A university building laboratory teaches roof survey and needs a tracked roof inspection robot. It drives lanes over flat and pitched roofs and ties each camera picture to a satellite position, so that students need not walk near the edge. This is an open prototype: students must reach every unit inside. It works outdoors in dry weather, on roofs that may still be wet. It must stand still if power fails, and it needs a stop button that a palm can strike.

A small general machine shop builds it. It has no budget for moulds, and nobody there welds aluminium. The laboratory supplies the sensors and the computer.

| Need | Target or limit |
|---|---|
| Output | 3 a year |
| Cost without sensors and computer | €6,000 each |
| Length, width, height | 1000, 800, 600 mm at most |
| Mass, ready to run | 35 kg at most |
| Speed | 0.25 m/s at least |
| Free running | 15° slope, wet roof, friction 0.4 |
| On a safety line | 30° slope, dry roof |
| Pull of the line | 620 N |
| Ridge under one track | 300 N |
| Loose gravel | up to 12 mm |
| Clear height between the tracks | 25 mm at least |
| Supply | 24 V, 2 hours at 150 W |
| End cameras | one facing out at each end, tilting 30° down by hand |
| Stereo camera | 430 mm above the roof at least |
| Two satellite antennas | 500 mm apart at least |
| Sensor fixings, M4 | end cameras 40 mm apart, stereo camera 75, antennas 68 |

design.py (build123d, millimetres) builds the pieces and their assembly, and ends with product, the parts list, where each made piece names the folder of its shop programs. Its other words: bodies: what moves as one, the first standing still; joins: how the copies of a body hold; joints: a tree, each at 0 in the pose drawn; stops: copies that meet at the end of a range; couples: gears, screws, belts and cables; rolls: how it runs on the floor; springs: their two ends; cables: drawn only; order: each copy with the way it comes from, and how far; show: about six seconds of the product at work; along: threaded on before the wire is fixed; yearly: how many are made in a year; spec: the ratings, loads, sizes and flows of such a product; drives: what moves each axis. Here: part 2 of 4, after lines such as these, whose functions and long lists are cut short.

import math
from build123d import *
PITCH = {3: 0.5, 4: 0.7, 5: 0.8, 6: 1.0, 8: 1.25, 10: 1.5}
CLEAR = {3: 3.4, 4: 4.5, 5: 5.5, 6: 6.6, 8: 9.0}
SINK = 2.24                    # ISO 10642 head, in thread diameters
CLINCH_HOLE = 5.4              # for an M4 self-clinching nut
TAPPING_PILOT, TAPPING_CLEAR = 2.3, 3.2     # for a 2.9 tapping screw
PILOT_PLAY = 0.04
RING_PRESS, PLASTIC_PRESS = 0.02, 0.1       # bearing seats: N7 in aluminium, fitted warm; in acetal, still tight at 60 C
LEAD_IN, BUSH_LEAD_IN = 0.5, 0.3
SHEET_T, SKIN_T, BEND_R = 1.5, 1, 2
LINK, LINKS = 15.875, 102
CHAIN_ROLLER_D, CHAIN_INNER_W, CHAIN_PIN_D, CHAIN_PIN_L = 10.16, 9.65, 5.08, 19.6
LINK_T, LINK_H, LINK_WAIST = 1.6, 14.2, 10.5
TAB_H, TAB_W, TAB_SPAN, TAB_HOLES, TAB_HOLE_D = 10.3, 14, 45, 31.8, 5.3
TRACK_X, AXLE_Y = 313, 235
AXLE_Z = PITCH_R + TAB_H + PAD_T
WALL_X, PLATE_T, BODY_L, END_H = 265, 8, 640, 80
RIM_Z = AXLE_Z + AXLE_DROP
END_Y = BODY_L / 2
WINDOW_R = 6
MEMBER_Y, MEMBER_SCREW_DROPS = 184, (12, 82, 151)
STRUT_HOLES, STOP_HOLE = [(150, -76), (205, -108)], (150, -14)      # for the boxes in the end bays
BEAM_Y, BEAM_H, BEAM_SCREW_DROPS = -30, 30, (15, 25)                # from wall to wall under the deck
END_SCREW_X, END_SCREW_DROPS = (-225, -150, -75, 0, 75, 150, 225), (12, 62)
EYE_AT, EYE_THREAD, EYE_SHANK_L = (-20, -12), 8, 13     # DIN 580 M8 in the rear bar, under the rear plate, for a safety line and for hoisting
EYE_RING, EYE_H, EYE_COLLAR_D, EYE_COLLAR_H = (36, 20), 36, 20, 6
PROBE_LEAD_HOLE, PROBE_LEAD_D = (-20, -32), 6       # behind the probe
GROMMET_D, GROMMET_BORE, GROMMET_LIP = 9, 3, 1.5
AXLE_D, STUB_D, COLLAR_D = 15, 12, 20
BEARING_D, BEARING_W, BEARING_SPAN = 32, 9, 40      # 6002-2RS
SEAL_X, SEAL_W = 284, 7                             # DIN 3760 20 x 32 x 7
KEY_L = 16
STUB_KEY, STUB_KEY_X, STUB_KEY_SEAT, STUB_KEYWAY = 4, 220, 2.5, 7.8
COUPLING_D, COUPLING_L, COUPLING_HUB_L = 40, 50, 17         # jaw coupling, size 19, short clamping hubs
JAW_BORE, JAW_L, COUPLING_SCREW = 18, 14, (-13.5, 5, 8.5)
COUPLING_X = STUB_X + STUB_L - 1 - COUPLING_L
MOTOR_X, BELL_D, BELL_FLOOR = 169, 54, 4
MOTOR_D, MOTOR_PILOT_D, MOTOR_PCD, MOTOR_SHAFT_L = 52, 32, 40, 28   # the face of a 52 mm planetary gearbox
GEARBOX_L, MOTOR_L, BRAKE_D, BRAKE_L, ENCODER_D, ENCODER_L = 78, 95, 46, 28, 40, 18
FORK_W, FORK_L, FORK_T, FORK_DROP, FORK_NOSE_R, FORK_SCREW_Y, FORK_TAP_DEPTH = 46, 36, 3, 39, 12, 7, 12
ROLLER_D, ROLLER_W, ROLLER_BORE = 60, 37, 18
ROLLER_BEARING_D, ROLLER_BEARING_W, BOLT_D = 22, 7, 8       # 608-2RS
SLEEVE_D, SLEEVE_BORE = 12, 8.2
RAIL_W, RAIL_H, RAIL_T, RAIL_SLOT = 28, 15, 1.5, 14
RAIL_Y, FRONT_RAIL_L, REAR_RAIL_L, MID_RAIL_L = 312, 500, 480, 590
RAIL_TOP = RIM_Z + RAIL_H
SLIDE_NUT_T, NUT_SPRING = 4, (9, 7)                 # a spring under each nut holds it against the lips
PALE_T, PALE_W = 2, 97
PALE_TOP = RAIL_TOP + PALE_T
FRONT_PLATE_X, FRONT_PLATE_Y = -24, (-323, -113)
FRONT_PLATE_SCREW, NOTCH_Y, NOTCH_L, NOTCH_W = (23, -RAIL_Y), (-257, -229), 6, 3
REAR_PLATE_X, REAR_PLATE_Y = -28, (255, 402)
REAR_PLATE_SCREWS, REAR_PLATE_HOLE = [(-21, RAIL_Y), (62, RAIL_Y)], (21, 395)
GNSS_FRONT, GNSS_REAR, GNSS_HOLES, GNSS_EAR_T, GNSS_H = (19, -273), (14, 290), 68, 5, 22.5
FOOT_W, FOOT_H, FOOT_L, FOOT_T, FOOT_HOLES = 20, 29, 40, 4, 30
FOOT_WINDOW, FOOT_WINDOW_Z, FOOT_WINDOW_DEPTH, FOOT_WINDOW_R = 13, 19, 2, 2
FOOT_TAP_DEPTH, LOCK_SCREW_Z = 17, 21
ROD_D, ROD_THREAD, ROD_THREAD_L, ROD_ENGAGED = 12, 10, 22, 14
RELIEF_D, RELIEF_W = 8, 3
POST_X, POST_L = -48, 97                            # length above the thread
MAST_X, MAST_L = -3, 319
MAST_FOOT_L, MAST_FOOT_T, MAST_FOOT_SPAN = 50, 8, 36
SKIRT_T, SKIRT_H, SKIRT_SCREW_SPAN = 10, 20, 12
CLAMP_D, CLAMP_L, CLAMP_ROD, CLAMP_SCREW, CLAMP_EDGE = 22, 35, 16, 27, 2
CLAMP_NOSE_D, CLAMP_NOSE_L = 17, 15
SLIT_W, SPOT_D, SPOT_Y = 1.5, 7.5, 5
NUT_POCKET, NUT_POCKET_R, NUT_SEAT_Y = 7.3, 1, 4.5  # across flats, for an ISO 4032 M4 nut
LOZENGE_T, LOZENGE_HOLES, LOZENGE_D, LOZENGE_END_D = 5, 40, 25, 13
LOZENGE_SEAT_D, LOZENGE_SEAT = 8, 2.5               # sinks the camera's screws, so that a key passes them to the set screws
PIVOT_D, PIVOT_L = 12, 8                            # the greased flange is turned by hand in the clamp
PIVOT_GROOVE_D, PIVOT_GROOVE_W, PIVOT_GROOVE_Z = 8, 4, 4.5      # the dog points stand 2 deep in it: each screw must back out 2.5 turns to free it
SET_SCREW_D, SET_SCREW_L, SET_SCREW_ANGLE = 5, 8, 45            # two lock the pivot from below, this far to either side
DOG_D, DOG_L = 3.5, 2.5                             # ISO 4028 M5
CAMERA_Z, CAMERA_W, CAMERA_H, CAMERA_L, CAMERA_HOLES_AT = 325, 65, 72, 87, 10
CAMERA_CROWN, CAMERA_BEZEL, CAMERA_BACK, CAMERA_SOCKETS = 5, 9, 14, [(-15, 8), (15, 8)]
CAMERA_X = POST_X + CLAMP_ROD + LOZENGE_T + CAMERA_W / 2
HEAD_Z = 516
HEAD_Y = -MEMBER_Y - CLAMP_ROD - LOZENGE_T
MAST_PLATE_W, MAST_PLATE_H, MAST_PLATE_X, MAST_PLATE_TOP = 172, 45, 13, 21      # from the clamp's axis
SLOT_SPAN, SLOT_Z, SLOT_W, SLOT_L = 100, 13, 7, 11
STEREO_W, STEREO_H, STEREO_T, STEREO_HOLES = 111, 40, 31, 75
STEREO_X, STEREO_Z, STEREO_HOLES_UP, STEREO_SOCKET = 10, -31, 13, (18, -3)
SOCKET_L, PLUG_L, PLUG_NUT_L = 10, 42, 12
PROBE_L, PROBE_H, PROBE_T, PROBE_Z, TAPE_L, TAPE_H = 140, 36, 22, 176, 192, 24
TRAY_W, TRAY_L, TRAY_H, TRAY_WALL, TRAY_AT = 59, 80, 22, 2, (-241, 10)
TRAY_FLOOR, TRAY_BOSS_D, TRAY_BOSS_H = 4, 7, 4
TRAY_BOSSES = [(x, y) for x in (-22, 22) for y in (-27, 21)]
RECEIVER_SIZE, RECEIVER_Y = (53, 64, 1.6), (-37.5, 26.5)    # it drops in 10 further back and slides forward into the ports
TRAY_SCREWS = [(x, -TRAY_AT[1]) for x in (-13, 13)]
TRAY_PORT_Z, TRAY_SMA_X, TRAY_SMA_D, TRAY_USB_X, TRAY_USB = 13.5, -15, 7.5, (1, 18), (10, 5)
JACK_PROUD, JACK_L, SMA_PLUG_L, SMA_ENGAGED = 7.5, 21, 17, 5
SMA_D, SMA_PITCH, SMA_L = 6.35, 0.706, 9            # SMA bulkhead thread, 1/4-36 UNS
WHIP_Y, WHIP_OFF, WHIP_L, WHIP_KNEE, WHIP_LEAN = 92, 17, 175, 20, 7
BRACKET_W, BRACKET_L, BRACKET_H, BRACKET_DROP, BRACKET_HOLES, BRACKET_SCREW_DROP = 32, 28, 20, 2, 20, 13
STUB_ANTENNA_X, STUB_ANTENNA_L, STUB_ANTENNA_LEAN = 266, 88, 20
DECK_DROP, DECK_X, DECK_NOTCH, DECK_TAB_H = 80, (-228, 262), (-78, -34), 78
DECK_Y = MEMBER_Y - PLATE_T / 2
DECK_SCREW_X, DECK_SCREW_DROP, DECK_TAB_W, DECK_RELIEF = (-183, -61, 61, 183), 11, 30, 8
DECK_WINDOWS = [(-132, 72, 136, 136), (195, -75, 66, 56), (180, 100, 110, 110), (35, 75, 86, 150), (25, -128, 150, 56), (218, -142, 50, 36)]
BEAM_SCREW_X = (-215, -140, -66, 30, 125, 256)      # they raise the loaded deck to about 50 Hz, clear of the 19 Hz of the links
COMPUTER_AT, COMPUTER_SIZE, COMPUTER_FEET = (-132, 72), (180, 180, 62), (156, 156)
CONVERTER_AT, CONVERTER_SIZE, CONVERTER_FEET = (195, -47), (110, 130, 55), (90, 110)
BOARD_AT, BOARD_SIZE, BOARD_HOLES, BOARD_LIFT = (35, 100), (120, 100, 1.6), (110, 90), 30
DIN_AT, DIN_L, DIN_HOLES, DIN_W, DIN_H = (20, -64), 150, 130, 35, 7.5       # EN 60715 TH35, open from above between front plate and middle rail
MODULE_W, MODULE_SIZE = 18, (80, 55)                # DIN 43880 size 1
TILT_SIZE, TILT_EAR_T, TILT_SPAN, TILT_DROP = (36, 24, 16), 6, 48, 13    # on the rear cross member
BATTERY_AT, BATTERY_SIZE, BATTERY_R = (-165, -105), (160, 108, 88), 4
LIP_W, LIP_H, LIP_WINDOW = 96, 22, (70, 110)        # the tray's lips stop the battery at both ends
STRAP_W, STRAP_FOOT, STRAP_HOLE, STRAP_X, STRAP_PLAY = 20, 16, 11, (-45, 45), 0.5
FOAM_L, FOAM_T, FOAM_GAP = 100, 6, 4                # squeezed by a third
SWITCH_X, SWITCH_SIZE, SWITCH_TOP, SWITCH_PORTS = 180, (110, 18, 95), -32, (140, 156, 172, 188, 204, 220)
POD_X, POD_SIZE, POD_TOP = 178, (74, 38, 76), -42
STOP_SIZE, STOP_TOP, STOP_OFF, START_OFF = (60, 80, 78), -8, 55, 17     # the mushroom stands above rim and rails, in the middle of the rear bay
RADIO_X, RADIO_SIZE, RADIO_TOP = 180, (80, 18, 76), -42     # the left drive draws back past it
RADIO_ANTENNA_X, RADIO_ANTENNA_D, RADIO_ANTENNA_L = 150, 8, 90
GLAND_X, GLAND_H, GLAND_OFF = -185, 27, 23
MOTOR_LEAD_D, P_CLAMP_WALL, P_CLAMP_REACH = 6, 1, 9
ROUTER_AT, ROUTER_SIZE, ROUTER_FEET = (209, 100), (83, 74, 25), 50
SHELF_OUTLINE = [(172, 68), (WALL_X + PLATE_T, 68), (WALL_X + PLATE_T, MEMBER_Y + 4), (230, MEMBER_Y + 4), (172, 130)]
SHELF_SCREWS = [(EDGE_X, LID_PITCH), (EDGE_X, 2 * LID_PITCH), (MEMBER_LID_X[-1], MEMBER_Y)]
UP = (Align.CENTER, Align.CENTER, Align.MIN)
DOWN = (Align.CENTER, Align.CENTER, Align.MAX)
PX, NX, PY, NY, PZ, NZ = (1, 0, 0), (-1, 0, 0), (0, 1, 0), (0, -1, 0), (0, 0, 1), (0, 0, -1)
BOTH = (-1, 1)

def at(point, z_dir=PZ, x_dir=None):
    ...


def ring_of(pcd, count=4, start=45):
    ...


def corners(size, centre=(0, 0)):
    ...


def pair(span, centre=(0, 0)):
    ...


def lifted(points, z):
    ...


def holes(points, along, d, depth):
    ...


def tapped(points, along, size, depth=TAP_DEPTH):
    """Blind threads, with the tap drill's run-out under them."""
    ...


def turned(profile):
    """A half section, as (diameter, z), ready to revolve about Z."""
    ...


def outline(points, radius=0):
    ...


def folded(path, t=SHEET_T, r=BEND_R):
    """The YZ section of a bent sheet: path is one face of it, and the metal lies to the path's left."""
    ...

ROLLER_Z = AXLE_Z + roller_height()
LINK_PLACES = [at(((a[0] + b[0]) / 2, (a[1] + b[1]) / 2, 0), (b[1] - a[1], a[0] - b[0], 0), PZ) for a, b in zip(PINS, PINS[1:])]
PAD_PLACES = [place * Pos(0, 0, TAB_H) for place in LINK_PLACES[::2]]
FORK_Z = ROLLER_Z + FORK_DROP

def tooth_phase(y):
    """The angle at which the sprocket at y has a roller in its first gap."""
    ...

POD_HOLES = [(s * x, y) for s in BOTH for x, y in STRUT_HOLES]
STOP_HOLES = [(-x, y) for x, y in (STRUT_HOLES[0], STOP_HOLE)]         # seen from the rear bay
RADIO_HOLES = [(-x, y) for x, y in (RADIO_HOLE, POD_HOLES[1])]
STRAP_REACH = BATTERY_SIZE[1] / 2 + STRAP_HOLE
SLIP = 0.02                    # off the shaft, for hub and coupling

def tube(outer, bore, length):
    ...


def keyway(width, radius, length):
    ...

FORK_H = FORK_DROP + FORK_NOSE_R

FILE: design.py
FORK_PATH = [(FORK_W / 2, -FORK_H), (FORK_W / 2, 0), (-FORK_W / 2, 0), (-FORK_W / 2, -FORK_H)]
FORK_SHOULDER = 16             # the cheeks run straight this far down, to lie on the die


def make_fork():
    """Y along the roller, Z = 0 its upper face."""
    with BuildPart() as fork:
        extrude(folded(FORK_PATH, FORK_T, FORK_T), FORK_L / 2, both=True)
        with BuildSketch(Plane.XZ):
            Rectangle(FORK_L, 2 * FORK_SHOULDER)
            with Locations((0, -FORK_DROP)):
                Circle(FORK_NOSE_R)
            Polygon((-FORK_L / 2, -FORK_SHOULDER), (-FORK_NOSE_R, -FORK_DROP), (FORK_NOSE_R, -FORK_DROP), (FORK_L / 2, -FORK_SHOULDER), align=None)
        extrude(amount=FORK_W, both=True, mode=Mode.INTERSECT)
        holes([(0, -FORK_W / 2, -FORK_DROP)], PY, SLEEVE_BORE, FORK_W)
        holes(lifted(pair(2 * FORK_SCREW_Y), 0), NZ, CLEAR[4], FORK_T)
    return fork.part


def make_roller():
    with BuildPart() as roller:
        Cylinder(ROLLER_D / 2, ROLLER_W)
        with Locations(at((0, 0, ROLLER_W / 2)), at((0, 0, -ROLLER_W / 2), NZ)):
            CounterBoreHole(ROLLER_BORE / 2, (ROLLER_BEARING_D - PLASTIC_PRESS) / 2, ROLLER_BEARING_W)
        chamfer([e for e in roller.edges().filter_by(GeomType.CIRCLE) if abs(e.center().Z) > ROLLER_W / 2 - 1], LEAD_IN)
    return roller.part


def make_roller_sleeve():
    return tube(SLEEVE_D, SLEEVE_BORE, ROLLER_W - 2 * ROLLER_BEARING_W)


# ================================================================ sensor mounts
def make_rod_foot():
    with BuildPart() as foot:
        Box(FOOT_L, FOOT_W, FOOT_T, align=UP)
        Box(FOOT_W, FOOT_W, FOOT_H, align=UP)
        for s in BOTH:
            with BuildSketch(Plane((0, s * FOOT_W / 2, FOOT_WINDOW_Z), z_dir=(0, s, 0))):
                RectangleRounded(FOOT_WINDOW, FOOT_WINDOW, FOOT_WINDOW_R)
            extrude(amount=-FOOT_WINDOW_DEPTH, mode=Mode.SUBTRACT)
        tapped([(0, 0, FOOT_H)], NZ, ROD_THREAD, FOOT_TAP_DEPTH)
        holes(lifted(pair(FOOT_HOLES), 0), PZ, CLEAR[4], FOOT_T)
        holes([(-FOOT_W / 2, 0, LOCK_SCREW_Z)], PX, 4, FOOT_W / 2)
    return foot.part


def make_camera_post():
    """Z = 0 is the shoulder; the thread points down."""
    tip = PITCH[ROD_THREAD] * 2 / 3
    with BuildPart() as post:
        revolve(turned([
            (0, -ROD_THREAD_L), (ROD_THREAD - 2 * tip, -ROD_THREAD_L), (ROD_THREAD, tip - ROD_THREAD_L), (ROD_THREAD, -RELIEF_W),
            (RELIEF_D, -RELIEF_W), (RELIEF_D, 0), (ROD_D, 0), (ROD_D, POST_L - LEAD_IN), (ROD_D - 2 * LEAD_IN, POST_L), (0, POST_L)]), Axis.Z)
    return post.part


def make_mast():
    with BuildPart() as mast:
        Cylinder(ROD_D / 2, MAST_L, align=UP)
        chamfer(mast.edges().filter_by(GeomType.CIRCLE), LEAD_IN)
    return mast.part


MAST_FOOT_HOLES = [(0, s * MAST_FOOT_SPAN / 2) for s in BOTH]
MAST_LOCK = (0, FOOT_W / 2, LOCK_SCREW_Z)


def make_mast_foot():
    """The mast stands in it at its full diameter."""
    with BuildPart() as foot:
        Box(FOOT_W, MAST_FOOT_L, MAST_FOOT_T, align=UP)
        Box(FOOT_W, FOOT_W, FOOT_H, align=UP)
        Hole(ROD_D / 2)
        chamfer(foot.edges().filter_by(GeomType.CIRCLE).group_by(Axis.Z)[-1], LEAD_IN)
        holes(lifted(MAST_FOOT_HOLES, 0), PZ, CLEAR[5], MAST_FOOT_T)
        holes([MAST_LOCK], NY, 4, FOOT_W / 2)
    return foot.part


SKIRT_HOLES = [(s * SKIRT_SCREW_SPAN / 2, PLATE_T / 2 + SKIRT_T, -SKIRT_H / 2) for s in BOTH]


def make_mast_saddle():
    """Sits on the cross member under the front plate, and leads the mast's moment into the member's face."""
    with BuildPart() as saddle:
        Box(FOOT_L, MAST_FOOT_L, RAIL_H, align=UP)
        with Locations((0, PLATE_T / 2)):
            Box(FOOT_L, SKIRT_T, SKIRT_H, align=(Align.CENTER, Align.MIN, Align.MAX))
        holes(lifted(pair(FOOT_HOLES), 0), PZ, CLEAR[4], RAIL_H)
        holes(lifted(MAST_FOOT_HOLES, 0), PZ, 5, RAIL_H)
        holes(SKIRT_HOLES, NY, CLEAR[5], SKIRT_T)
    return saddle.part


PIVOT_BORE_L = PIVOT_L + LEAD_IN
SET_SCREWS = [at((0, 0, PIVOT_GROOVE_Z), Vector(PX).rotate(Axis.Z, s * SET_SCREW_ANGLE), PZ) for s in BOTH]      # on the pivot's axis, looking out
SET_SCREW_HOLES = [([(place * Pos(0, 0, CLAMP_D / 2)).position], -Plane(place).z_dir) for place in SET_SCREWS]


def nut_pocket():
    """Y along the rod."""
    with BuildSketch() as pocket:
        RegularPolygon(NUT_POCKET / 2, 6, major_radius=False, rotation=30)
        fillet(pocket.vertices(), NUT_POCKET_R)
    return pocket.sketch


def make_rod_clamp():
    """Z from the flange to the slit end; the rod runs down along X; the screw's head is on -Y and its nut on +Y."""
    with BuildPart() as clamp:
        revolve(turned([
            (0, PIVOT_BORE_L), (PIVOT_D, PIVOT_BORE_L), (PIVOT_D, LEAD_IN), (PIVOT_D + 2 * LEAD_IN, 0), (CLAMP_D, 0),
            (CLAMP_D, CLAMP_L - CLAMP_NOSE_L), (CLAMP_NOSE_D, CLAMP_L), (0, CLAMP_L)]), Axis.Z)
        fillet(clamp.edges().group_by(Axis.Z)[-1], CLAMP_EDGE)
        holes([(-CLAMP_D / 2, 0, CLAMP_ROD)], PX, ROD_D, CLAMP_D)
        holes([(0, -CLAMP_D / 2, CLAMP_SCREW)], PY, CLEAR[4], CLAMP_D)
        holes([(0, -SPOT_Y, CLAMP_SCREW)], NY, SPOT_D, CLAMP_D / 2)
        extrude(at((0, NUT_SEAT_Y, CLAMP_SCREW), PY, PZ) * nut_pocket(), CLAMP_D / 2, dir=PY, mode=Mode.SUBTRACT)
        with Locations((0, 0, CLAMP_ROD)):
            Box(CLAMP_D, SLIT_W, CLAMP_L, align=UP, mode=Mode.SUBTRACT)
        for mouth, inward in SET_SCREW_HOLES:
            holes(mouth, inward, SET_SCREW_D, (CLAMP_D - PIVOT_GROOVE_D) / 2)
    return clamp.part


def lozenge_outline():
    lean = math.asin((LOZENGE_D - LOZENGE_END_D) / LOZENGE_HOLES)
    u, v = math.sin(lean) / 2, math.cos(lean) / 2
    end, waist = (LOZENGE_HOLES / 2 + LOZENGE_END_D * u, LOZENGE_END_D * v), (LOZENGE_D * u, LOZENGE_D * v)
    with BuildSketch() as shape:
        with BuildLine():
            ThreePointArc((end[0], -end[1]), ((LOZENGE_HOLES + LOZENGE_END_D) / 2, 0), end)
            Line(end, waist)
            Line((end[0], -end[1]), (waist[0], -waist[1]))
            mirror(about=Plane.YZ)
            for s in BOTH:
                ThreePointArc((waist[0], s * waist[1]), (0, s * LOZENGE_D / 2), (-waist[0], s * waist[1]))
        make_face()
    return shape.sketch


def lozenge(hole_d):
    """Z = 0 lies on the clamp; the set screws bear in the pivot's groove, which keeps the flange on when they are eased."""
    pivot, near, far = PIVOT_D - PILOT_PLAY, PIVOT_GROOVE_Z - PIVOT_GROOVE_W / 2, PIVOT_GROOVE_Z + PIVOT_GROOVE_W / 2
    with BuildPart() as flange:
        extrude(lozenge_outline(), LOZENGE_T, dir=PZ)
        revolve(turned([
            (0, 0), (pivot, 0), (pivot, -near), (PIVOT_GROOVE_D, -near), (PIVOT_GROOVE_D, -far), (pivot, -far),
            (pivot, LEAD_IN - PIVOT_L), (pivot - 2 * LEAD_IN, -PIVOT_L), (0, -PIVOT_L)]), Axis.Z)
        holes(lifted(pair(LOZENGE_HOLES), 0), PZ, hole_d, LOZENGE_T)
    return flange.part


def make_camera_flange():
    with BuildPart() as flange:
        add(lozenge(CLEAR[4]))
        holes(lifted(pair(LOZENGE_HOLES), 0), PZ, LOZENGE_SEAT_D, LOZENGE_SEAT)
    return flange.part


def make_mast_flange():
    return lozenge(5)


STEREO_SCREWS = pair(STEREO_HOLES, (STEREO_X, STEREO_Z + STEREO_HOLES_UP))


def make_mast_plate():
    """The origin is on the clamp's axis."""
    with BuildPart() as plate:
        with BuildSketch():
            with Locations((MAST_PLATE_X, MAST_PLATE_TOP - MAST_PLATE_H / 2)):
                RectangleRounded(MAST_PLATE_W, MAST_PLATE_H, 1)
            with Locations(*pair(SLOT_SPAN, (MAST_PLATE_X, SLOT_Z))):
                SlotOverall(SLOT_L, SLOT_W, rotation=90, mode=Mode.SUBTRACT)
        extrude(amount=PALE_T)
        holes(lifted(pair(LOZENGE_HOLES), 0), PZ, CLEAR[5], PALE_T)
        holes(lifted(STEREO_SCREWS, 0), PZ, CLEAR[4], PALE_T)
    return plate.part


def ground_plate(left, span, antenna, screw_holes, notches=(), foot_holes=()):
    """An antenna's ground plane, with the antenna's middle as its origin."""
    with BuildPart() as plate:
        with BuildSketch():
            with Locations((left + PALE_W / 2 - antenna[0], sum(span) / 2 - antenna[1])):
                RectangleRounded(PALE_W, span[1] - span[0], 1)
            for y in notches:
                with Locations((left + PALE_W - antenna[0], y - antenna[1])):
                    SlotOverall(2 * NOTCH_L, NOTCH_W, mode=Mode.SUBTRACT)
        extrude(amount=PALE_T)
        holes([(x - antenna[0], y - antenna[1], 0) for x, y in screw_holes], PZ, CLEAR[4], PALE_T)
        if foot_holes:
            holes([(x - antenna[0], y - antenna[1], 0) for x, y in foot_holes], PZ, CLEAR[5], PALE_T)
        holes(lifted(pair(GNSS_HOLES), 0), PZ, CLINCH_HOLE, PALE_T)
    return plate.part


SADDLE_SCREWS = pair(FOOT_HOLES, (MAST_X, -MEMBER_Y))
MAST_FOOT_SCREWS = [(MAST_X + x, y - MEMBER_Y) for x, y in MAST_FOOT_HOLES]


def make_front_plate():
    return ground_plate(FRONT_PLATE_X, FRONT_PLATE_Y, GNSS_FRONT, [FRONT_PLATE_SCREW, *SADDLE_SCREWS], NOTCH_Y, MAST_FOOT_SCREWS)


def make_rear_plate():
    return ground_plate(REAR_PLATE_X, REAR_PLATE_Y, GNSS_REAR, [*REAR_PLATE_SCREWS, REAR_PLATE_HOLE])


def make_receiver_tray():
    """The front jack goes through a hole and the rear one drops into a notch; both stand out far enough for a plug's nut."""
    with BuildPart() as tray:
        with BuildSketch():
            RectangleRounded(TRAY_W, TRAY_L, TRAY_WALL)
        extrude(amount=TRAY_H)
        with Locations((0, 0, TRAY_FLOOR)):
            Box(TRAY_W - 2 * TRAY_WALL, TRAY_L - 2 * TRAY_WALL, TRAY_H, align=UP, mode=Mode.SUBTRACT)
        with Locations(*lifted(TRAY_BOSSES, TRAY_FLOOR)):
            Cylinder(TRAY_BOSS_D / 2, TRAY_BOSS_H, align=UP)
        holes(lifted(TRAY_BOSSES, 0), PZ, TAPPING_PILOT, TRAY_FLOOR + TRAY_BOSS_H)
        holes(lifted(TRAY_SCREWS, 0), PZ, CLEAR[4], TRAY_FLOOR)
        holes([(TRAY_SMA_X, -TRAY_L / 2, TRAY_PORT_Z)], PY, TRAY_SMA_D, TRAY_L)
        with Locations((TRAY_SMA_X, TRAY_L / 2, TRAY_PORT_Z)):
            Box(TRAY_SMA_D, 2 * TRAY_WALL, TRAY_H, align=UP, mode=Mode.SUBTRACT)
        with BuildSketch(Plane.XZ.offset(TRAY_L / 2)):
            with Locations(*[(x, TRAY_PORT_Z) for x in TRAY_USB_X]):
                RectangleRounded(*TRAY_USB, 1)
        extrude(amount=-TRAY_WALL, mode=Mode.SUBTRACT)
    return tray.part


BRACKET_PATH = [(BRACKET_L, 0), (0, 0), (0, -BRACKET_H)]
BRACKET_SCREWS = [(s * BRACKET_HOLES / 2, 0, BRACKET_DROP - BRACKET_SCREW_DROP) for s in BOTH]


def make_antenna_bracket():
    """Y = 0 lies on the wall, Z = 0 is its upper face."""
    with BuildPart() as bracket:
        extrude(folded(BRACKET_PATH), BRACKET_W / 2, both=True)
        holes([(0, WHIP_OFF, 0)], NZ, CLEAR[6], SHEET_T)
        holes(BRACKET_SCREWS, PY, CLEAR[4], SHEET_T)
    return bracket.part


# ================================================================ carriers of the electrics
DECK_PATH = [(-DECK_Y, DECK_TAB_H), (-DECK_Y, -SHEET_T), (DECK_Y, -SHEET_T), (DECK_Y, DECK_TAB_H)]
DECK_TABS = {-1: [(x, x) for x in DECK_SCREW_X[1:]], 1: [DECK_SCREW_X[:2], *[(x, x) for x in DECK_SCREW_X[2:]]]}
DECK_TAB_HOLES = {s: [(x, s * DECK_Y, DECK_DROP - DECK_SCREW_DROP) for x in sorted({x for tab in DECK_TABS[s] for x in tab})] for s in BOTH}
UNIT_HOLES = corners(COMPUTER_FEET, COMPUTER_AT) + corners(CONVERTER_FEET, CONVERTER_AT)
SPACER_HOLES = corners(BOARD_HOLES, BOARD_AT)
DIN_SCREWS = pair(DIN_HOLES, DIN_AT)
BEAM_SCREWS = [(x, BEAM_Y) for x in BEAM_SCREW_X]


def make_deck():
    """A tray that hangs by its tabs between the cross members and is screwed down on the beam. Z = 0 is its upper face."""
    with BuildPart() as deck:
        extrude(folded(DECK_PATH), WALL_X, both=True)
        with BuildSketch(Plane.XY.offset(-SHEET_T)) as plan:
            edge, (notch_x, notch_y) = DECK_Y - DECK_RELIEF, DECK_NOTCH
            Polygon((notch_x, -edge), (DECK_X[1], -edge), (DECK_X[1], edge), (DECK_X[0], edge), (DECK_X[0], notch_y), (notch_x, notch_y), align=None)
            fillet(plan.vertices().sort_by_distance(DECK_NOTCH)[0], WINDOW_R)
            for s in BOTH:
                for first, last in DECK_TABS[s]:
                    with Locations(((first + last) / 2, s * DECK_Y)):
                        Rectangle(last - first + DECK_TAB_W, 4 * DECK_RELIEF)
            for x, y, w, l in DECK_WINDOWS:
                with Locations((x, y)):
                    RectangleRounded(w, l, WINDOW_R, mode=Mode.SUBTRACT)
        extrude(amount=DECK_DROP + SHEET_T, mode=Mode.INTERSECT)
        holes(lifted(UNIT_HOLES + BEAM_SCREWS, 0), NZ, CLEAR[4], SHEET_T)
        holes(lifted(SPACER_HOLES, 0), NZ, CLEAR[3], SHEET_T)
        holes(lifted(DIN_SCREWS, 0), NZ, CLINCH_HOLE, SHEET_T)
        for s in BOTH:
            holes(DECK_TAB_HOLES[s], (0, -s, 0), CLEAR[5], SHEET_T)
    return deck.part


STRAP_HALF, STRAP_H = BATTERY_SIZE[1] / 2 + STRAP_PLAY, BATTERY_SIZE[2] + FOAM_GAP
STRAP_PATH = [(-STRAP_HALF - STRAP_FOOT, 0), (-STRAP_HALF, 0), (-STRAP_HALF, STRAP_H), (STRAP_HALF, STRAP_H), (STRAP_HALF, 0), (STRAP_HALF + STRAP_FOOT, 0)]


def make_battery_strap():
    with BuildPart() as strap:
        extrude(folded(STRAP_PATH), STRAP_W / 2, both=True)
        holes([(0, s * STRAP_REACH, 0) for s in BOTH], PZ, CLEAR[4], SHEET_T)
    return strap.part


LIP_HALF = BATTERY_SIZE[0] / 2 + STRAP_PLAY
LIP_PATH = [(LIP_HALF, LIP_H), (LIP_HALF, 0), (-LIP_HALF, 0), (-LIP_HALF, LIP_H)]


def make_battery_tray():
    """Y along the battery, Z = 0 its upper face; the straps' screws hold it to the floor."""
    with BuildPart() as tray:
        extrude(folded(LIP_PATH), STRAP_HALF + STRAP_FOOT, both=True)
        with BuildSketch(Plane.XY.offset(-SHEET_T)):
            Rectangle(LIP_W, 4 * LIP_HALF)
            with Locations(*[(0, y) for y in STRAP_X]):
                RectangleRounded(2 * (STRAP_HALF + STRAP_FOOT), STRAP_W, BEND_R)
            RectangleRounded(*LIP_WINDOW, WINDOW_R, mode=Mode.SUBTRACT)
        extrude(amount=LIP_H + SHEET_T, mode=Mode.INTERSECT)
        holes([(s * STRAP_REACH, y, 0) for s in BOTH for y in STRAP_X], NZ, CLEAR[4], SHEET_T)
    return tray.part


def make_router_shelf():
    """The router's middle is the origin."""
    x0, y0 = ROUTER_AT
    with BuildPart() as shelf:
        extrude(outline([(x - x0, y - y0) for x, y in SHELF_OUTLINE], BEND_R), SHEET_T, dir=PZ)
        holes([(x - x0, y - y0, 0) for x, y in SHELF_SCREWS], PZ, CLEAR[3], SHEET_T)
        holes(lifted(pair(ROUTER_FEET), 0), PZ, CLEAR[4], SHEET_T)
    return shelf.part


BOARD_HOLE_D = 3.2


def make_drive_board():
    with BuildPart() as board:
        Box(*BOARD_SIZE, align=UP)
        holes(lifted(corners(BOARD_HOLES), 0), PZ, BOARD_HOLE_D, BOARD_SIZE[2])
    return board.part


# ================================================================ bought: fasteners and bearings
CAP_HEADS = {4: (7, 3), 5: (8.5, 4), 8: (13, 6)}                                # head, key
PAN_HEADS = {2.9: (5.6, 2.4), 3: (5.6, 2.4), 4: (8, 3.1)}
BUTTON_HEADS = {4: (7.6, 2.2, 2.5)}                                             # head, height, key
NUTS = {4: (7, 3.2, 3.2), 5: (8, 4.7, 6.2), SMA_D: (8, 2, 2), 8: (13, 6.8, 9.2)}    # flats, hexagon, overall

def hex_socket(top, key, depth):
    extrude(Pos(0, 0, top) * Face(Wire.make_polygon(ring_of(key / math.cos(math.pi / 6), 6, 0))), depth, dir=NZ, mode=Mode.SUBTRACT)


def cap_screw(d, length):
    head, key = CAP_HEADS[d]
    with BuildPart() as screw:
        Cylinder(head / 2, d, align=UP)
        chamfer(screw.edges().group_by(Axis.Z)[-1], d / 12)
        Cylinder(d / 2, length, align=DOWN)
        hex_socket(d, key, 0.55 * d)
    return screw.part


def sunk_screw(d, length):
    head = SINK * d
    with BuildPart() as screw:
        revolve(turned([(0, 0), (head, 0), (d, (d - head) / 2), (d, -length), (0, -length)]), Axis.Z)
        hex_socket(0, {4: 2.5, 5: 3}[d], 0.44 * d)
    return screw.part


def pan_screw(d, length):
    head, high = PAN_HEADS[d]
    with BuildPart() as screw:
        Cylinder(head / 2, high, align=UP)
        fillet(screw.edges().group_by(Axis.Z)[-1], high / 2)
        Cylinder(d / 2, length, align=DOWN)
        with Locations((0, 0, high)):
            for turn in (0, 90):
                Box(d, d / 4, high / 2, rotation=(0, 0, turn), align=DOWN, mode=Mode.SUBTRACT)
    return screw.part


def button_screw(d, length):
    head, high, key = BUTTON_HEADS[d]
    with BuildPart() as screw:
        with BuildSketch(Plane.XZ):
            with BuildLine():
                side = Polyline((0.4 * d, high), (0, high), (0, -length), (d / 2, -length), (d / 2, 0), (head / 2, 0), (head / 2, high / 6))
                RadiusArc(side @ 1, side @ 0, -d)
            make_face()
        revolve(axis=Axis.Z)
        hex_socket(high, key, d / 3)
    return screw.part


def make_set_screw():
    with BuildPart() as screw:
        Cylinder(SET_SCREW_D / 2, SET_SCREW_L - DOG_L, align=DOWN)
        chamfer(screw.edges().filter_by(GeomType.CIRCLE), LEAD_IN)
        Cylinder(DOG_D / 2, SET_SCREW_L, align=DOWN)
        hex_socket(0, SET_SCREW_D / 2, SET_SCREW_D / 2)
    return screw.part


def make_tether_eye():
    """Z = 0 is the face of its collar; the ring lies in the XZ plane."""
    outer, inner = EYE_RING
    with BuildPart() as eye:
        Cylinder(EYE_THREAD / 2, EYE_SHANK_L, align=DOWN)
        Cone(EYE_COLLAR_D / 2, EYE_COLLAR_D / 2 - 2, EYE_COLLAR_H, align=UP)
        with Locations(at((0, 0, EYE_H - outer / 2), PY)):
            Torus((outer + inner) / 4, (outer - inner) / 4)
    return eye.part


def nut(d):
    flats, high, overall = NUTS[d]
    with BuildPart() as part:
        with BuildSketch():
            RegularPolygon(flats / 2, 6, major_radius=False)
        extrude(amount=high)
        if overall > high:
            Cylinder(0.45 * flats, overall, align=UP)
        Hole(d / 2)
    return part.part


def make_clinch_nut():
    with BuildPart() as part:
        Cylinder(3.95, 2, align=UP)
        Cylinder(CLINCH_HOLE / 2, 0.9, align=DOWN)
        Hole(2)
    return part.part


def make_slide_nut():
    """With its spring, as fitted, down to the rail's floor."""
    with BuildPart() as part:
        Box(12, RAIL_W - 2 * RAIL_T - 1, SLIDE_NUT_T, align=DOWN)
        Hole(2)
        with Locations((0, 0, 2 * RAIL_T - RAIL_H)):
            add(tube(*NUT_SPRING, RAIL_H - 2 * RAIL_T - SLIDE_NUT_T))
    return part.part


def make_board_spacer():
    with BuildPart() as part:
        with BuildSketch():
            RegularPolygon(2.75, 6, major_radius=False)
        extrude(amount=BOARD_LIFT)
        Hole(1.5)
    return part.part


def parallel_key(width):
    """Lies along Z, and stands on X = 0."""
    with BuildPart() as part:
        with BuildSketch(Plane.YZ):
            SlotOverall(KEY_L, width, rotation=90)
        extrude(amount=width)
    return part.part


def circlip(outer, inner, t):
    with BuildPart() as clip:
        add(tube(outer, inner, t))
        keyway(3, outer, t)
    return clip.part


def make_shaft_seal():
    with BuildPart() as seal:
        revolve(turned([(BEARING_D, 0), (BEARING_D, SEAL_W), (COLLAR_D + 1, SEAL_W), (COLLAR_D, 2), (COLLAR_D + 2, 1), (COLLAR_D + 4, SEAL_W - 2), (BEARING_D - 3, SEAL_W - 2), (BEARING_D - 3, 0)]), Axis.Z)
    return seal.part


# ================================================================ bought: chain, gearmotor, rails
def link_plate():
    """A waisted side plate; X along the chain."""
    u, v = LINK / 2 - LINK_H * 0.2, LINK_H / 2 * math.sqrt(0.84)
    with BuildSketch() as plate:
        with BuildLine():
            for s in BOTH:
                ThreePointArc((s * u, v), (s * (LINK + LINK_H) / 2, 0), (s * u, -v))
                ThreePointArc((-u, s * v), (0, s * LINK_WAIST / 2), (u, s * v))
        make_face()
    return plate.sketch


def chain_link(outer):
    """X along the pins, Z away from the sprocket."""
    inside = CHAIN_INNER_W / 2 + (LINK_T + 0.2) * outer
    with BuildPart() as link:
        extrude(Plane.YZ.offset(inside) * link_plate(), LINK_T, dir=PX)
        if outer:
            with BuildSketch(Plane.XZ):
                Polygon((inside, 0), (inside + LINK_T, 0), (inside + LINK_T, TAB_H - LINK_T), (TAB_SPAN / 2, TAB_H - LINK_T), (TAB_SPAN / 2, TAB_H), (inside, TAB_H), align=None)
            extrude(amount=TAB_W / 2, both=True)
            holes([(TAB_HOLES / 2, 0, TAB_H)], NZ, TAB_HOLE_D, LINK_T)
        mirror(about=Plane.YZ)
        with Locations(*[at((0, s * LINK / 2, 0), PX) for s in BOTH]):
            Cylinder(CHAIN_PIN_D / 2, CHAIN_PIN_L) if outer else Cylinder(CHAIN_ROLLER_D / 2, CHAIN_INNER_W)
    return link.part


def make_chain():
    """X along the robot, Y up from the axles."""
    outer, inner = chain_link(True), chain_link(False)
    with BuildPart() as chain:
        with Locations(*LINK_PLACES[::2]):
            add(outer, clean=False)
        with Locations(*LINK_PLACES[1::2]):
            add(inner, clean=False)
    return chain.part


MOTOR_BACK = GEARBOX_L + MOTOR_L


def make_gearmotor():
    """Planetary gearbox and motor; Z = 0 is the mounting face."""
    with BuildPart() as case:
        revolve(turned([
            (0, -12), (STUB_D + 0.1, -12), (STUB_D + 0.1, 3), (MOTOR_PILOT_D - PILOT_PLAY, 3), (MOTOR_PILOT_D - PILOT_PLAY, 0), (MOTOR_D, 0),
            (MOTOR_D, 1 - GEARBOX_L), (MOTOR_D - 2, -GEARBOX_L), (MOTOR_D, -1 - GEARBOX_L), (MOTOR_D, 2 - MOTOR_BACK), (MOTOR_D - 4, -MOTOR_BACK), (0, -MOTOR_BACK)]), Axis.Z)
        holes(lifted(ring_of(MOTOR_PCD), 0), NZ, 5, 10)
        with Locations((0, MOTOR_D / 2, 12 - MOTOR_BACK)):
            Box(16, 16, 14)
    return case.part


def make_motor_shaft():
    with BuildPart() as shaft:
        with Locations((0, 0, -12)):
            Cylinder((STUB_D - SLIP) / 2, MOTOR_SHAFT_L + 12, align=UP)
        chamfer(shaft.edges().group_by(Axis.Z)[-1], LEAD_IN)
        with Locations((STUB_D / 2 - STUB_KEY_SEAT, 0, MOTOR_SHAFT_L - 2 - KEY_L / 2)):
            add(parallel_key(STUB_KEY))
    return shaft.part


def motor_can(d, length):
    """Brake or encoder on the motor's back, with its socket on top."""
    with BuildPart() as can:
        Cylinder(d / 2, length, align=DOWN)
        fillet(can.edges().group_by(Axis.Z)[0], 2)
        with Locations((0, d / 2, -length / 2)):
            Box(14, 12, 8)
    return can.part


def jaws(turns, width=30):
    """Sectors of the coupling's ring, as a sketch."""
    with BuildSketch() as ring:
        reach = COUPLING_D * math.tan(math.radians(width / 2))
        for angle in turns:
            Polygon((0, 0), (COUPLING_D, -reach), (COUPLING_D, reach), align=None, rotation=angle)
        Circle(JAW_BORE / 2, mode=Mode.SUBTRACT)
        Circle(COUPLING_D / 2, mode=Mode.INTERSECT)
    return ring.sketch


COUPLING_THREAD = (COUPLING_SCREW[0], -SLIT_W / 2, COUPLING_SCREW[2])


def make_coupling():
    """One hub, jaws up; a screw across the slit clamps it on the keyed shaft."""
    with BuildPart() as hub:
        Cylinder(COUPLING_D / 2, COUPLING_HUB_L, align=UP)
        Hole(STUB_D / 2)
        chamfer(hub.edges().group_by(Axis.Z)[0], LEAD_IN)
        extrude(Pos(0, 0, COUPLING_HUB_L) * jaws((30, 150, 270)), JAW_L, dir=PZ)
        keyway(STUB_KEY, STUB_KEYWAY, COUPLING_HUB_L)
        Box(COUPLING_D / 2, SLIT_W, COUPLING_HUB_L, align=(Align.MAX, Align.CENTER, Align.MIN), mode=Mode.SUBTRACT)
        holes([COUPLING_THREAD], NY, 5, COUPLING_D / 2)
        holes([COUPLING_THREAD], PY, CLEAR[5], COUPLING_D / 2)
        holes([COUPLING_SCREW], PY, 9, COUPLING_D / 2)
    return hub.part


def make_coupling_spider():
    with BuildPart() as spider:
        with BuildSketch():
            add(jaws(range(0, 360, 60)))
            Circle(JAW_BORE / 2)
            Circle(STUB_D / 2 + 1, mode=Mode.SUBTRACT)
        extrude(amount=COUPLING_L - 2 * COUPLING_HUB_L, dir=PZ)
    return spider.part


def c_rail(length, screw_holes):
    with BuildPart() as rail:
        half, lip = RAIL_W / 2, RAIL_SLOT / 2
        extrude(folded([(-lip, RAIL_H), (-half, RAIL_H), (-half, 0), (half, 0), (half, RAIL_H), (lip, RAIL_H)], RAIL_T, 0.5), length / 2, both=True)
        holes(lifted(screw_holes, 0), PZ, CLEAR[4], RAIL_T)
    return rail.part


def make_din_rail():
    with BuildPart() as rail:
        extrude(folded([(-DIN_W / 2, DIN_H - 1), (-13.5, DIN_H - 1), (-13.5, 0), (13.5, 0), (13.5, DIN_H - 1), (DIN_W / 2, DIN_H - 1)], 1, 0.3), DIN_L / 2, both=True)
        holes(lifted(pair(DIN_HOLES), 0), PZ, CLEAR[4], 1)
    return rail.part


def din_unit(width, length, height, screws=1):
    """A modular device clipped over the rail, whose top is Z = 0."""
    with BuildPart() as unit:
        with Locations((0, 0, -3)):
            Box(width, length, 0.65 * height + 3, align=UP)
        Box(width, length * 0.55, height, align=UP)
        Box(width, DIN_W, 1, align=DOWN, mode=Mode.SUBTRACT)
        Box(width, DIN_W - 1, 3, align=DOWN, mode=Mode.SUBTRACT)
        holes([((i + 0.5) * width / screws - width / 2, s * length * 0.39, 0.65 * height) for i in range(screws) for s in BOTH], NZ, 4.5, 3)
    return unit.part


def make_main_breaker():
    with BuildPart() as breaker:
        add(din_unit(MODULE_W, *MODULE_SIZE))
        with Locations((0, 5, MODULE_SIZE[1])):
            Box(14, 6, 8, align=UP)
    return breaker.part


# ================================================================ bought: sensors
def camera_section(z, inset=0):
    w, h = CAMERA_W / 2 - inset, CAMERA_H / 2 - inset / 2
    with BuildSketch(Plane.XY.offset(z)) as section:
        with BuildLine():
            for s in BOTH:
                ThreePointArc((-w, s * (h - CAMERA_CROWN)), (0, s * h), (w, s * (h - CAMERA_CROWN)))
                Line((s * w, CAMERA_CROWN - h), (s * w, h - CAMERA_CROWN))
        make_face()
        fillet(section.vertices(), 4)
    return section.sketch


CAMERA_SEAM = CAMERA_L - CAMERA_BEZEL
CAMERA_WINDOW, CAMERA_EMITTER, EMITTER_Y, EMITTER_FIELD = (28, 19), (35, 12), 21, (4, 8, 2.5)
CAMERA_CAP_D, CAMERA_CAP_AT, CAMERA_RECESS, SEAM_W = 16, (20, 57), (47, 57), 0.8
CAMERA_LAMP, LAMP_AT = (26, 3, 6), (0, CAMERA_H / 2 - 1, 7)
CAMERA_TAPS = {s: [(s * CAMERA_W / 2, y, CAMERA_HOLES_AT) for y in (-LOZENGE_HOLES / 2, LOZENGE_HOLES / 2)] for s in BOTH}


def make_camera():
    """Housing; Z is the line of sight, from its back."""
    with BuildPart() as camera:
        extrude(camera_section(0), CAMERA_SEAM - 2, dir=PZ)
        chamfer(camera.edges().group_by(Axis.Z)[0], 1.5)
        extrude(camera_section(CAMERA_BACK), SEAM_W, dir=PZ, mode=Mode.SUBTRACT)
        extrude(camera_section(CAMERA_BACK, SEAM_W), SEAM_W, dir=PZ)
        with Locations(*lifted(CAMERA_SOCKETS, 0)):
            Cylinder(6, SOCKET_L, align=DOWN)
        with Locations(LAMP_AT):
            Box(*CAMERA_LAMP, mode=Mode.SUBTRACT)
        for s in BOTH:
            holes(CAMERA_TAPS[s], (-s, 0, 0), 4, 8)
            with BuildSketch(Plane((s * CAMERA_W / 2, *CAMERA_CAP_AT), z_dir=(-s, 0, 0))):
                Circle(CAMERA_CAP_D / 2)
                Circle(CAMERA_CAP_D / 2 - SEAM_W, mode=Mode.SUBTRACT)
                RegularPolygon(3, 6)
            extrude(amount=1.5, mode=Mode.SUBTRACT)
    return camera.part


def make_camera_lamp():
    with BuildPart() as lamp:
        Box(*CAMERA_LAMP)
    return lamp.part


def make_camera_gasket():
    with BuildPart() as gasket:
        extrude(camera_section(0), 2, dir=PZ)
    return gasket.part


def make_camera_bezel():
    with BuildPart() as bezel:
        extrude(camera_section(0), 3, dir=PZ)
        loft([camera_section(3), camera_section(CAMERA_BEZEL, 6)])
        with BuildSketch(Plane.XY.offset(CAMERA_BEZEL)):
            RectangleRounded(*CAMERA_WINDOW, 4)
            with Locations((0, EMITTER_Y), (0, -EMITTER_Y)):
                RectangleRounded(*CAMERA_EMITTER, 3)
        extrude(amount=-4, mode=Mode.SUBTRACT)
        with BuildSketch(Plane.XY.offset(CAMERA_BEZEL)):
            RectangleRounded(*CAMERA_RECESS, 6)
        extrude(amount=-1, mode=Mode.SUBTRACT)
    return bezel.part


def pane(size, radius, t, lenses=()):
    with BuildPart() as glass:
        with BuildSketch():
            RectangleRounded(*size, radius)
        extrude(amount=t)
        for x, d, high in lenses:
            with Locations((x, 0, t)):
                Cone(d / 2, d / 3, high, align=UP)
    return glass.part


def make_camera_emitter():
    """Two lenses, and a small field between them."""
    with BuildPart() as emitter:
        add(pane(CAMERA_EMITTER, 3, 1.5, [(-10, 9, 2), (10, 9, 2)]))
        Box(*EMITTER_FIELD, align=UP)
    return emitter.part


STEREO_GLASS, STEREO_GLASS_UP, STEREO_FINS, STEREO_CASE_SCREWS = (94, 27), 4, (29, 34.5, 40, 45.5), (102, 30)
SPARE_SOCKET, SPARE_SOCKET_D, SPARE_SOCKET_L = (-STEREO_SOCKET[0], STEREO_SOCKET[1]), 9, 8
SOCKET_CAP_D, SOCKET_CAP_L = 11, 6


def make_stereo_camera():
    """Z is the line of sight, from its finned back."""
    with BuildPart() as camera:
        with BuildSketch():
            RectangleRounded(STEREO_W, STEREO_H, 5)
        extrude(amount=STEREO_T)
        fillet(camera.edges().group_by(Axis.Z)[-1], 1.5)
        with BuildSketch(Plane.XY.offset(STEREO_T)):
            with Locations((0, STEREO_GLASS_UP)):
                RectangleRounded(*STEREO_GLASS, 3)
        extrude(amount=-2, mode=Mode.SUBTRACT)
        with Locations((0, STEREO_H / 2, 0)), GridLocations(4.4, 0, 20, 1):
            Box(2.4, 6, STEREO_T - 12, align=UP, mode=Mode.SUBTRACT)
        with Locations(*[(s * x, -STEREO_HOLES_UP) for s in BOTH for x in STEREO_FINS]):
            Box(3, STEREO_H, 10, align=UP, mode=Mode.SUBTRACT)
        holes(lifted(corners(STEREO_CASE_SCREWS), 0), PZ, 4.5, 4)
        with Locations(STEREO_SOCKET):
            Cylinder(6, SOCKET_L, align=DOWN)
        with Locations(SPARE_SOCKET):
            Cylinder(SPARE_SOCKET_D / 2, SPARE_SOCKET_L, align=DOWN)
        holes(lifted(pair(STEREO_HOLES, (0, STEREO_HOLES_UP)), 0), PZ, 4, 8)
    return camera.part


def make_socket_cap():
    """Z = 0 is its mouth, half way along the socket."""
    with BuildPart() as cap:
        Cylinder(SOCKET_CAP_D / 2, SOCKET_CAP_L, align=DOWN)
        fillet(cap.edges().group_by(Axis.Z)[0], 1)
        holes([(0, 0, 0)], NZ, SPARE_SOCKET_D, SPARE_SOCKET_L / 2)
    return cap.part


def make_m12_plug():
    with BuildPart() as plug:
        revolve(turned([(0, 8), (12, 8), (12, PLUG_NUT_L), (14, PLUG_NUT_L), (13, PLUG_L - 10), (9, PLUG_L), (0, PLUG_L)]), Axis.Z)
    return plug.part


def make_m12_nut():
    with BuildPart() as ring:
        revolve(turned([(12, 0), (15, 0), (15, 5), (14, 5.5), (14, 6.5), (15, 7), (15, PLUG_NUT_L - 1), (14, PLUG_NUT_L), (12, PLUG_NUT_L)]), Axis.Z)
    return ring.part


def make_cable_clip():
    """A folded steel clip; X along the cable."""
    with BuildPart() as clip:
        extrude(folded([(-3.25, -8), (-3.25, 3.25), (3.25, 3.25), (3.25, -8)], 1.5, 2), 12, both=True)
    return clip.part


def make_grommet():
    """Z = 0 is the sheet's inner face."""
    back, front = -GROMMET_LIP, SKIN_T + GROMMET_LIP
    with BuildPart() as grommet:
        revolve(turned([(GROMMET_BORE, back), (GROMMET_D, back), (GROMMET_D, 0), (PROBE_LEAD_D, 0), (PROBE_LEAD_D, SKIN_T),
                        (GROMMET_D, SKIN_T), (GROMMET_D, front), (GROMMET_BORE, front)]), Axis.Z)
    return grommet.part


def make_lead_clamp():
    """A P-clamp; its screw is the origin, and the lead runs along Y."""
    radius = MOTOR_LEAD_D / 2 + P_CLAMP_WALL
    with BuildPart() as clamp:
        with BuildSketch(Plane.XZ):
            with Locations((-P_CLAMP_REACH, 0)):
                Rectangle(P_CLAMP_REACH + PLATE_T / 2, 2 * P_CLAMP_WALL, align=(Align.MIN, Align.MIN))
            with Locations((-P_CLAMP_REACH, radius)):
                Circle(radius)
                Circle(MOTOR_LEAD_D / 2, mode=Mode.SUBTRACT)
        extrude(amount=PLATE_T / 2, both=True)
        holes([(0, 0, 0)], PZ, CLEAR[3], 2 * P_CLAMP_WALL)
    return clamp.part


def make_gnss_antenna():
    with BuildPart() as antenna:
        with BuildSketch():
            SlotOverall(GNSS_HOLES + 12, 14)
            with Locations(*pair(50)):
                Ellipse(11, 14)
        extrude(amount=GNSS_EAR_T)
        with BuildSketch():
            RectangleRounded(55, 56, 16)
        extrude(amount=12)
        with BuildSketch(Plane.XY.offset(12)):
            RectangleRounded(50, 50, 12)
        extrude(amount=GNSS_H - 12)
        chamfer(antenna.edges().group_by(Axis.Z)[-1], 4)
        with Locations((0, 0, GNSS_H)):
            Box(14, 24, 0.5, align=DOWN, mode=Mode.SUBTRACT)
        holes(lifted(pair(GNSS_HOLES), 0), PZ, CLEAR[4], GNSS_EAR_T)
    return antenna.part


def make_moisture_probe():
    """A bar in a wrap of tape, whose ends run out on the panel over its screw heads; Z away from the panel."""
    with BuildPart() as probe:
        with BuildSketch(Plane.YZ) as section:
            Rectangle(PROBE_H, PROBE_T, align=(Align.CENTER, Align.MIN))
            fillet(section.vertices().group_by(Axis.Y)[-1], 6)
        extrude(amount=PROBE_L / 2, both=True)
        for s in BOTH:
            for x, high, thick in ((PROBE_L / 2, PROBE_H, PROBE_T - 6), (TAPE_L / 2, TAPE_H, 1)):
                with BuildSketch(Plane.YZ.offset(s * x)):
                    Rectangle(high, thick, align=(Align.CENTER, Align.MIN))
            loft()
        holes([(x, RIM_Z - END_SCREW_DROPS[0] - PROBE_Z, 0) for x in END_SCREW_X[2:5]], PZ, 9, 3.5)
        holes([(PROBE_LEAD_HOLE[0], RIM_Z + PROBE_LEAD_HOLE[1] - PROBE_Z, 0)], PZ, GROMMET_D + 1, GROMMET_LIP + 0.5)
    return probe.part


BOARD_TOP = TRAY_FLOOR + TRAY_BOSS_H + RECEIVER_SIZE[2]


def make_gnss_receiver():
    with BuildPart() as board:
        with Locations((0, sum(RECEIVER_Y) / 2)):
            Box(*RECEIVER_SIZE, align=UP)
        holes(lifted(TRAY_BOSSES, 0), PZ, BOARD_HOLE_D, RECEIVER_SIZE[2])
        with Locations((0, 2, RECEIVER_SIZE[2])):
            Box(22, 30, 12, align=UP)
    return board.part


def make_sma_jack():
    """Z = 0 is its mouth, and its foot stands on the board, toward -Y."""
    with BuildPart() as jack:
        Cylinder(SMA_D / 2, JACK_L, align=DOWN)
        with Locations((0, BOARD_TOP - TRAY_PORT_Z, -JACK_L)):
            Box(7, 7.5, 7, align=(Align.CENTER, Align.MIN, Align.MAX))
    return jack.part


def make_sma_plug():
    """Z = 0 is the mouth of its nut."""
    with BuildPart() as plug:
        with BuildSketch():
            RegularPolygon(NUTS[SMA_D][0] / 2, 6, major_radius=False)
        extrude(amount=8)
        Cylinder(2.2, SMA_PLUG_L, align=UP)
        holes([(0, 0, 0)], PZ, SMA_D, SMA_ENGAGED)
    return plug.part


def make_usb_socket():
    """Z = 0 is its mouth, flush with the tray's wall, and its foot stands on the board, toward -Y."""
    with BuildPart() as shell:
        with BuildSketch():
            SlotOverall(9, 3.2)
        extrude(amount=-9)
        with Locations((0, 0, -9)):
            Box(9, TRAY_PORT_Z - BOARD_TOP, 6, align=(Align.CENTER, Align.MAX, Align.MIN))
        with BuildSketch():
            SlotOverall(8.4, 2.6)
        extrude(amount=-6, mode=Mode.SUBTRACT)
    return shell.part


def make_radio_module():
    with BuildPart() as module:
        Box(25, 33, 1.6, align=UP)
        Box(20, 22, 5, align=UP)
    return module.part


def make_whip_antenna():
    with BuildPart() as antenna:
        Cylinder(SMA_D / 2, SMA_L, align=DOWN)
        Cylinder(6.5, WHIP_KNEE, align=UP)
        with Locations((0, 0, WHIP_KNEE)):
            Sphere(6.4)
        with Locations(Location((0, 0, WHIP_KNEE), (0, -WHIP_LEAN, 0))):
            with BuildPart(mode=Mode.PRIVATE) as whip:
                revolve(turned([(0, 0), (12.6, 0), (13, 45), (12, 95), (7.5, 130), (6.5, WHIP_L - 2), (4, WHIP_L), (0, WHIP_L)]), Axis.Z)
            add(whip.part)
    return antenna.part


def make_antenna_magnet():
    with BuildPart() as magnet:
        Cylinder(11, 3, align=UP)
    return magnet.part


def make_stub_antenna():
    with BuildPart() as antenna:
        Cone(11, 3, 6, align=UP)
        with Locations(Location((0, 0, 3), (0, -STUB_ANTENNA_LEAN, 0))):
            Cylinder(1.6, STUB_ANTENNA_L, align=UP)
    return antenna.part


# ================================================================ bought: electrics
def case(size, radius, feet):
    """A housing that stands on Z = 0, with M4 threads in its base."""
    with BuildPart() as box:
        with BuildSketch():
            RectangleRounded(size[0], size[1], radius)
        extrude(amount=size[2])
        holes(lifted(feet, 0), PZ, 4, 8)
    return box.part


def make_computer():
    with BuildPart() as computer:
        add(case(COMPUTER_SIZE, 3, corners(COMPUTER_FEET)))
        with BuildSketch(Plane.XY.offset(COMPUTER_SIZE[2])):
            with HexLocations(4.5, 21, 18):
                Circle(3)
        extrude(amount=-3, mode=Mode.SUBTRACT)
    return computer.part


def make_converter():
    with BuildPart() as converter:
        add(case(CONVERTER_SIZE, 2, corners(CONVERTER_FEET)))
        with Locations((0, 0, CONVERTER_SIZE[2])), GridLocations(48, 8, 2, 13):
            Box(38, 3, 3, align=DOWN, mode=Mode.SUBTRACT)
    return converter.part


def make_tilt_sensor():
    with BuildPart() as sensor:
        for length, high in ((TILT_SPAN + 12, TILT_EAR_T), (TILT_SIZE[0], TILT_SIZE[2])):
            with BuildSketch():
                RectangleRounded(length, TILT_SIZE[1], 3)
            extrude(amount=high)
        holes(lifted(pair(TILT_SPAN), 0), PZ, CLEAR[4], TILT_EAR_T)
    return sensor.part


def make_pilot_lamp():
    with BuildPart() as lamp:
        Cylinder(2.5, 3, align=UP)
        fillet(lamp.edges().group_by(Axis.Z)[-1], 2)
    return lamp.part


def make_router():
    with BuildPart() as router:
        add(case(ROUTER_SIZE, 3, pair(ROUTER_FEET)))
        with Locations(at((36, ROUTER_SIZE[1] / 2, 12), PY)):
            Cylinder(4, 4, align=UP)
    return router.part


def make_paddle_antenna():
    with BuildPart() as paddle:
        with BuildSketch():
            RectangleRounded(32, 78, 3, align=(Align.CENTER, Align.MIN))
        extrude(amount=7)
    return paddle.part


def make_battery():
    """With its charging socket at one end; the socket at the other has two power pins between the two pins of the ready contact."""
    length, width, high = BATTERY_SIZE
    with BuildPart() as battery:
        Box(length, width, high, align=UP)
        fillet(battery.edges(), BATTERY_R)
        with Locations((length / 2 - 12, 0, high)):
            Box(10, 32, 10, align=UP)
        with Locations((12 - length / 2, 0, high)):
            Cylinder(6, 6, align=UP)
        holes([(12 - length / 2, 0, high + 6)], NZ, 5.6, 9)
    return battery.part


def make_battery_foam():
    with BuildPart() as foam:
        Box(STRAP_W, FOAM_L, FOAM_T, align=DOWN)
    return foam.part


def pod(x, size, top, fixings):
    """A box on the outer face of a cross member, in that member's frame, with M4 threads in its back."""
    with BuildPart() as box:
        with BuildSketch():
            with Locations((x, top - size[2] / 2)):
                RectangleRounded(size[0], size[2], 3)
        extrude(amount=size[1])
        holes(lifted(fixings, 0), PZ, 4, 10)
    return box.part


def make_ethernet_switch():
    with BuildPart() as switch:
        add(pod(SWITCH_X, SWITCH_SIZE, SWITCH_TOP, POD_HOLES[2:]))
        with Locations(*[(x, SWITCH_TOP, SWITCH_SIZE[1] / 2) for x in SWITCH_PORTS]):
            Box(12, 12, 11)
    return switch.part


def make_junction_box():
    with BuildPart() as box:
        add(pod(-POD_X, POD_SIZE, POD_TOP, POD_HOLES[:2]))
        with BuildSketch(Plane((GLAND_X, POD_TOP, GLAND_OFF), z_dir=PY)):
            RegularPolygon(14, 6)
        extrude(amount=GLAND_H - 7)
        with Locations(at((GLAND_X, POD_TOP + GLAND_H - 7, GLAND_OFF), PY)):
            Cone(12, 8, 7, align=UP)
    return box.part


def make_stop_box():
    return pod(-STOP_HOLE[0], STOP_SIZE, STOP_TOP, STOP_HOLES)


def make_radio_stop():
    """The receiver, with its antenna on top."""
    with BuildPart() as receiver:
        add(pod(RADIO_X, RADIO_SIZE, RADIO_TOP, RADIO_HOLES))
        with Locations(at((RADIO_ANTENNA_X, RADIO_TOP, RADIO_SIZE[1] / 2), PY)):
            Cylinder(RADIO_ANTENNA_D / 2, RADIO_ANTENNA_L, align=UP)
    return receiver.part


def make_stop_button():
    with BuildPart() as button:
        revolve(turned([(0, 0), (28, 0), (28, 8), (20, 8), (20, 16), (36, 18), (36, 24), (24, 28), (0, 29)]), Axis.Z)
    return button.part


def make_start_button():
    with BuildPart() as button:
        revolve(turned([(0, 0), (28, 0), (28, 7), (26, 8), (22, 8), (22, 7), (0, 7)]), Axis.Z)
    return button.part


# ================================================================ places
SIDES = [Location(), Rot(0, 0, 180)]            # right, left: the left running gear is the right one turned round
WALLS = [side * at((WALL_X, 0, RIM_Z), PX, PY) for side in SIDES]
ENDS = [side * at((0, -END_Y, RIM_Z), NY, PX) for side in SIDES]        # front, rear
EYE = ENDS[1] * Pos(*EYE_AT, SKIN_T)
MEMBERS = [at((0, y + PLATE_T / 2, RIM_Z), NY, PX) for y in (-MEMBER_Y, MEMBER_Y)]
BAYS = [side * at((0, -MEMBER_Y - PLATE_T / 2, RIM_Z), NY, PX) for side in SIDES]
AXLE_YS = [-AXLE_Y, -AXLE_Y, AXLE_Y, AXLE_Y]    # right drive, left drive, right idler, left idler
HOUSINGS = [side * at((0, y, AXLE_Z), PX, PY) for side, y in zip(SIDES * 2, AXLE_YS)]
AXLES = [place * Rot(0, 0, tooth_phase(y)) for place, y in zip(HOUSINGS, AXLE_YS)]
MOTORS = [place * Pos(0, 0, MOTOR_X) for place in HOUSINGS[:2]]
COUPLINGS = [axle * place for axle in AXLES[:2] for place in (Pos(0, 0, COUPLING_X), at((0, 0, COUPLING_X + COUPLING_L), NZ, PX))]     # on the motor, on the axle
TRACKS = [side * at((TRACK_X, 0, AXLE_Z), PX, PY) for side in SIDES]
PADS = [track * place for track in TRACKS for place in PAD_PLACES]
ROLLERS = [side * at((TRACK_X, 0, ROLLER_Z), PX, PY) for side in SIDES]
FORKS = [side * at((TRACK_X, 0, FORK_Z), PZ, PY) for side in SIDES]
ROD_UP = FOOT_H - ROD_ENGAGED + ROD_THREAD_L
FEET = [Pos(POST_X, s * RAIL_Y, RAIL_TOP) for s in BOTH]
SADDLE, MAST_FOOT = Pos(MAST_X, -MEMBER_Y, RIM_Z), Pos(MAST_X, -MEMBER_Y, PALE_TOP)
CLAMPS = [*[at((POST_X + CLAMP_ROD, y, CAMERA_Z), NX, NZ) for y in (-RAIL_Y, RAIL_Y)], at((MAST_X, -MEMBER_Y - CLAMP_ROD, HEAD_Z), PY, NZ)]
LOZENGES = [*[at((POST_X + CLAMP_ROD, y, CAMERA_Z), PX, PZ) for y in (-RAIL_Y, RAIL_Y)], at((MAST_X, -MEMBER_Y - CLAMP_ROD, HEAD_Z), NY, PX)]
CAMERAS = [at((CAMERA_X, s * (RAIL_Y - CAMERA_HOLES_AT), CAMERA_Z), (0, s, 0), (-s, 0, 0)) for s in BOTH]
HEAD = at((MAST_X, HEAD_Y, HEAD_Z), NY, PX)
STEREO = HEAD * Pos(STEREO_X, STEREO_Z, PALE_T)
PLUGS = [*[camera * at((x, y, 8 - SOCKET_L), NZ) for camera in CAMERAS for x, y in CAMERA_SOCKETS], STEREO * at((*STEREO_SOCKET, 8 - SOCKET_L), NZ)]
TRAY = Pos(*TRAY_AT, RAIL_TOP)
RECEIVER = TRAY * Pos(0, 0, TRAY_FLOOR + TRAY_BOSS_H)
JACKS = [TRAY * at((TRAY_SMA_X, s * (TRAY_L / 2 + JACK_PROUD), TRAY_PORT_Z), (0, s, 0), (-s, 0, 0)) for s in BOTH]
BRACKET = at((-WALL_X, WHIP_Y, RIM_Z - BRACKET_DROP), PZ, NY)
WHIP = Pos(WHIP_OFF - WALL_X, WHIP_Y, RIM_Z - BRACKET_DROP)
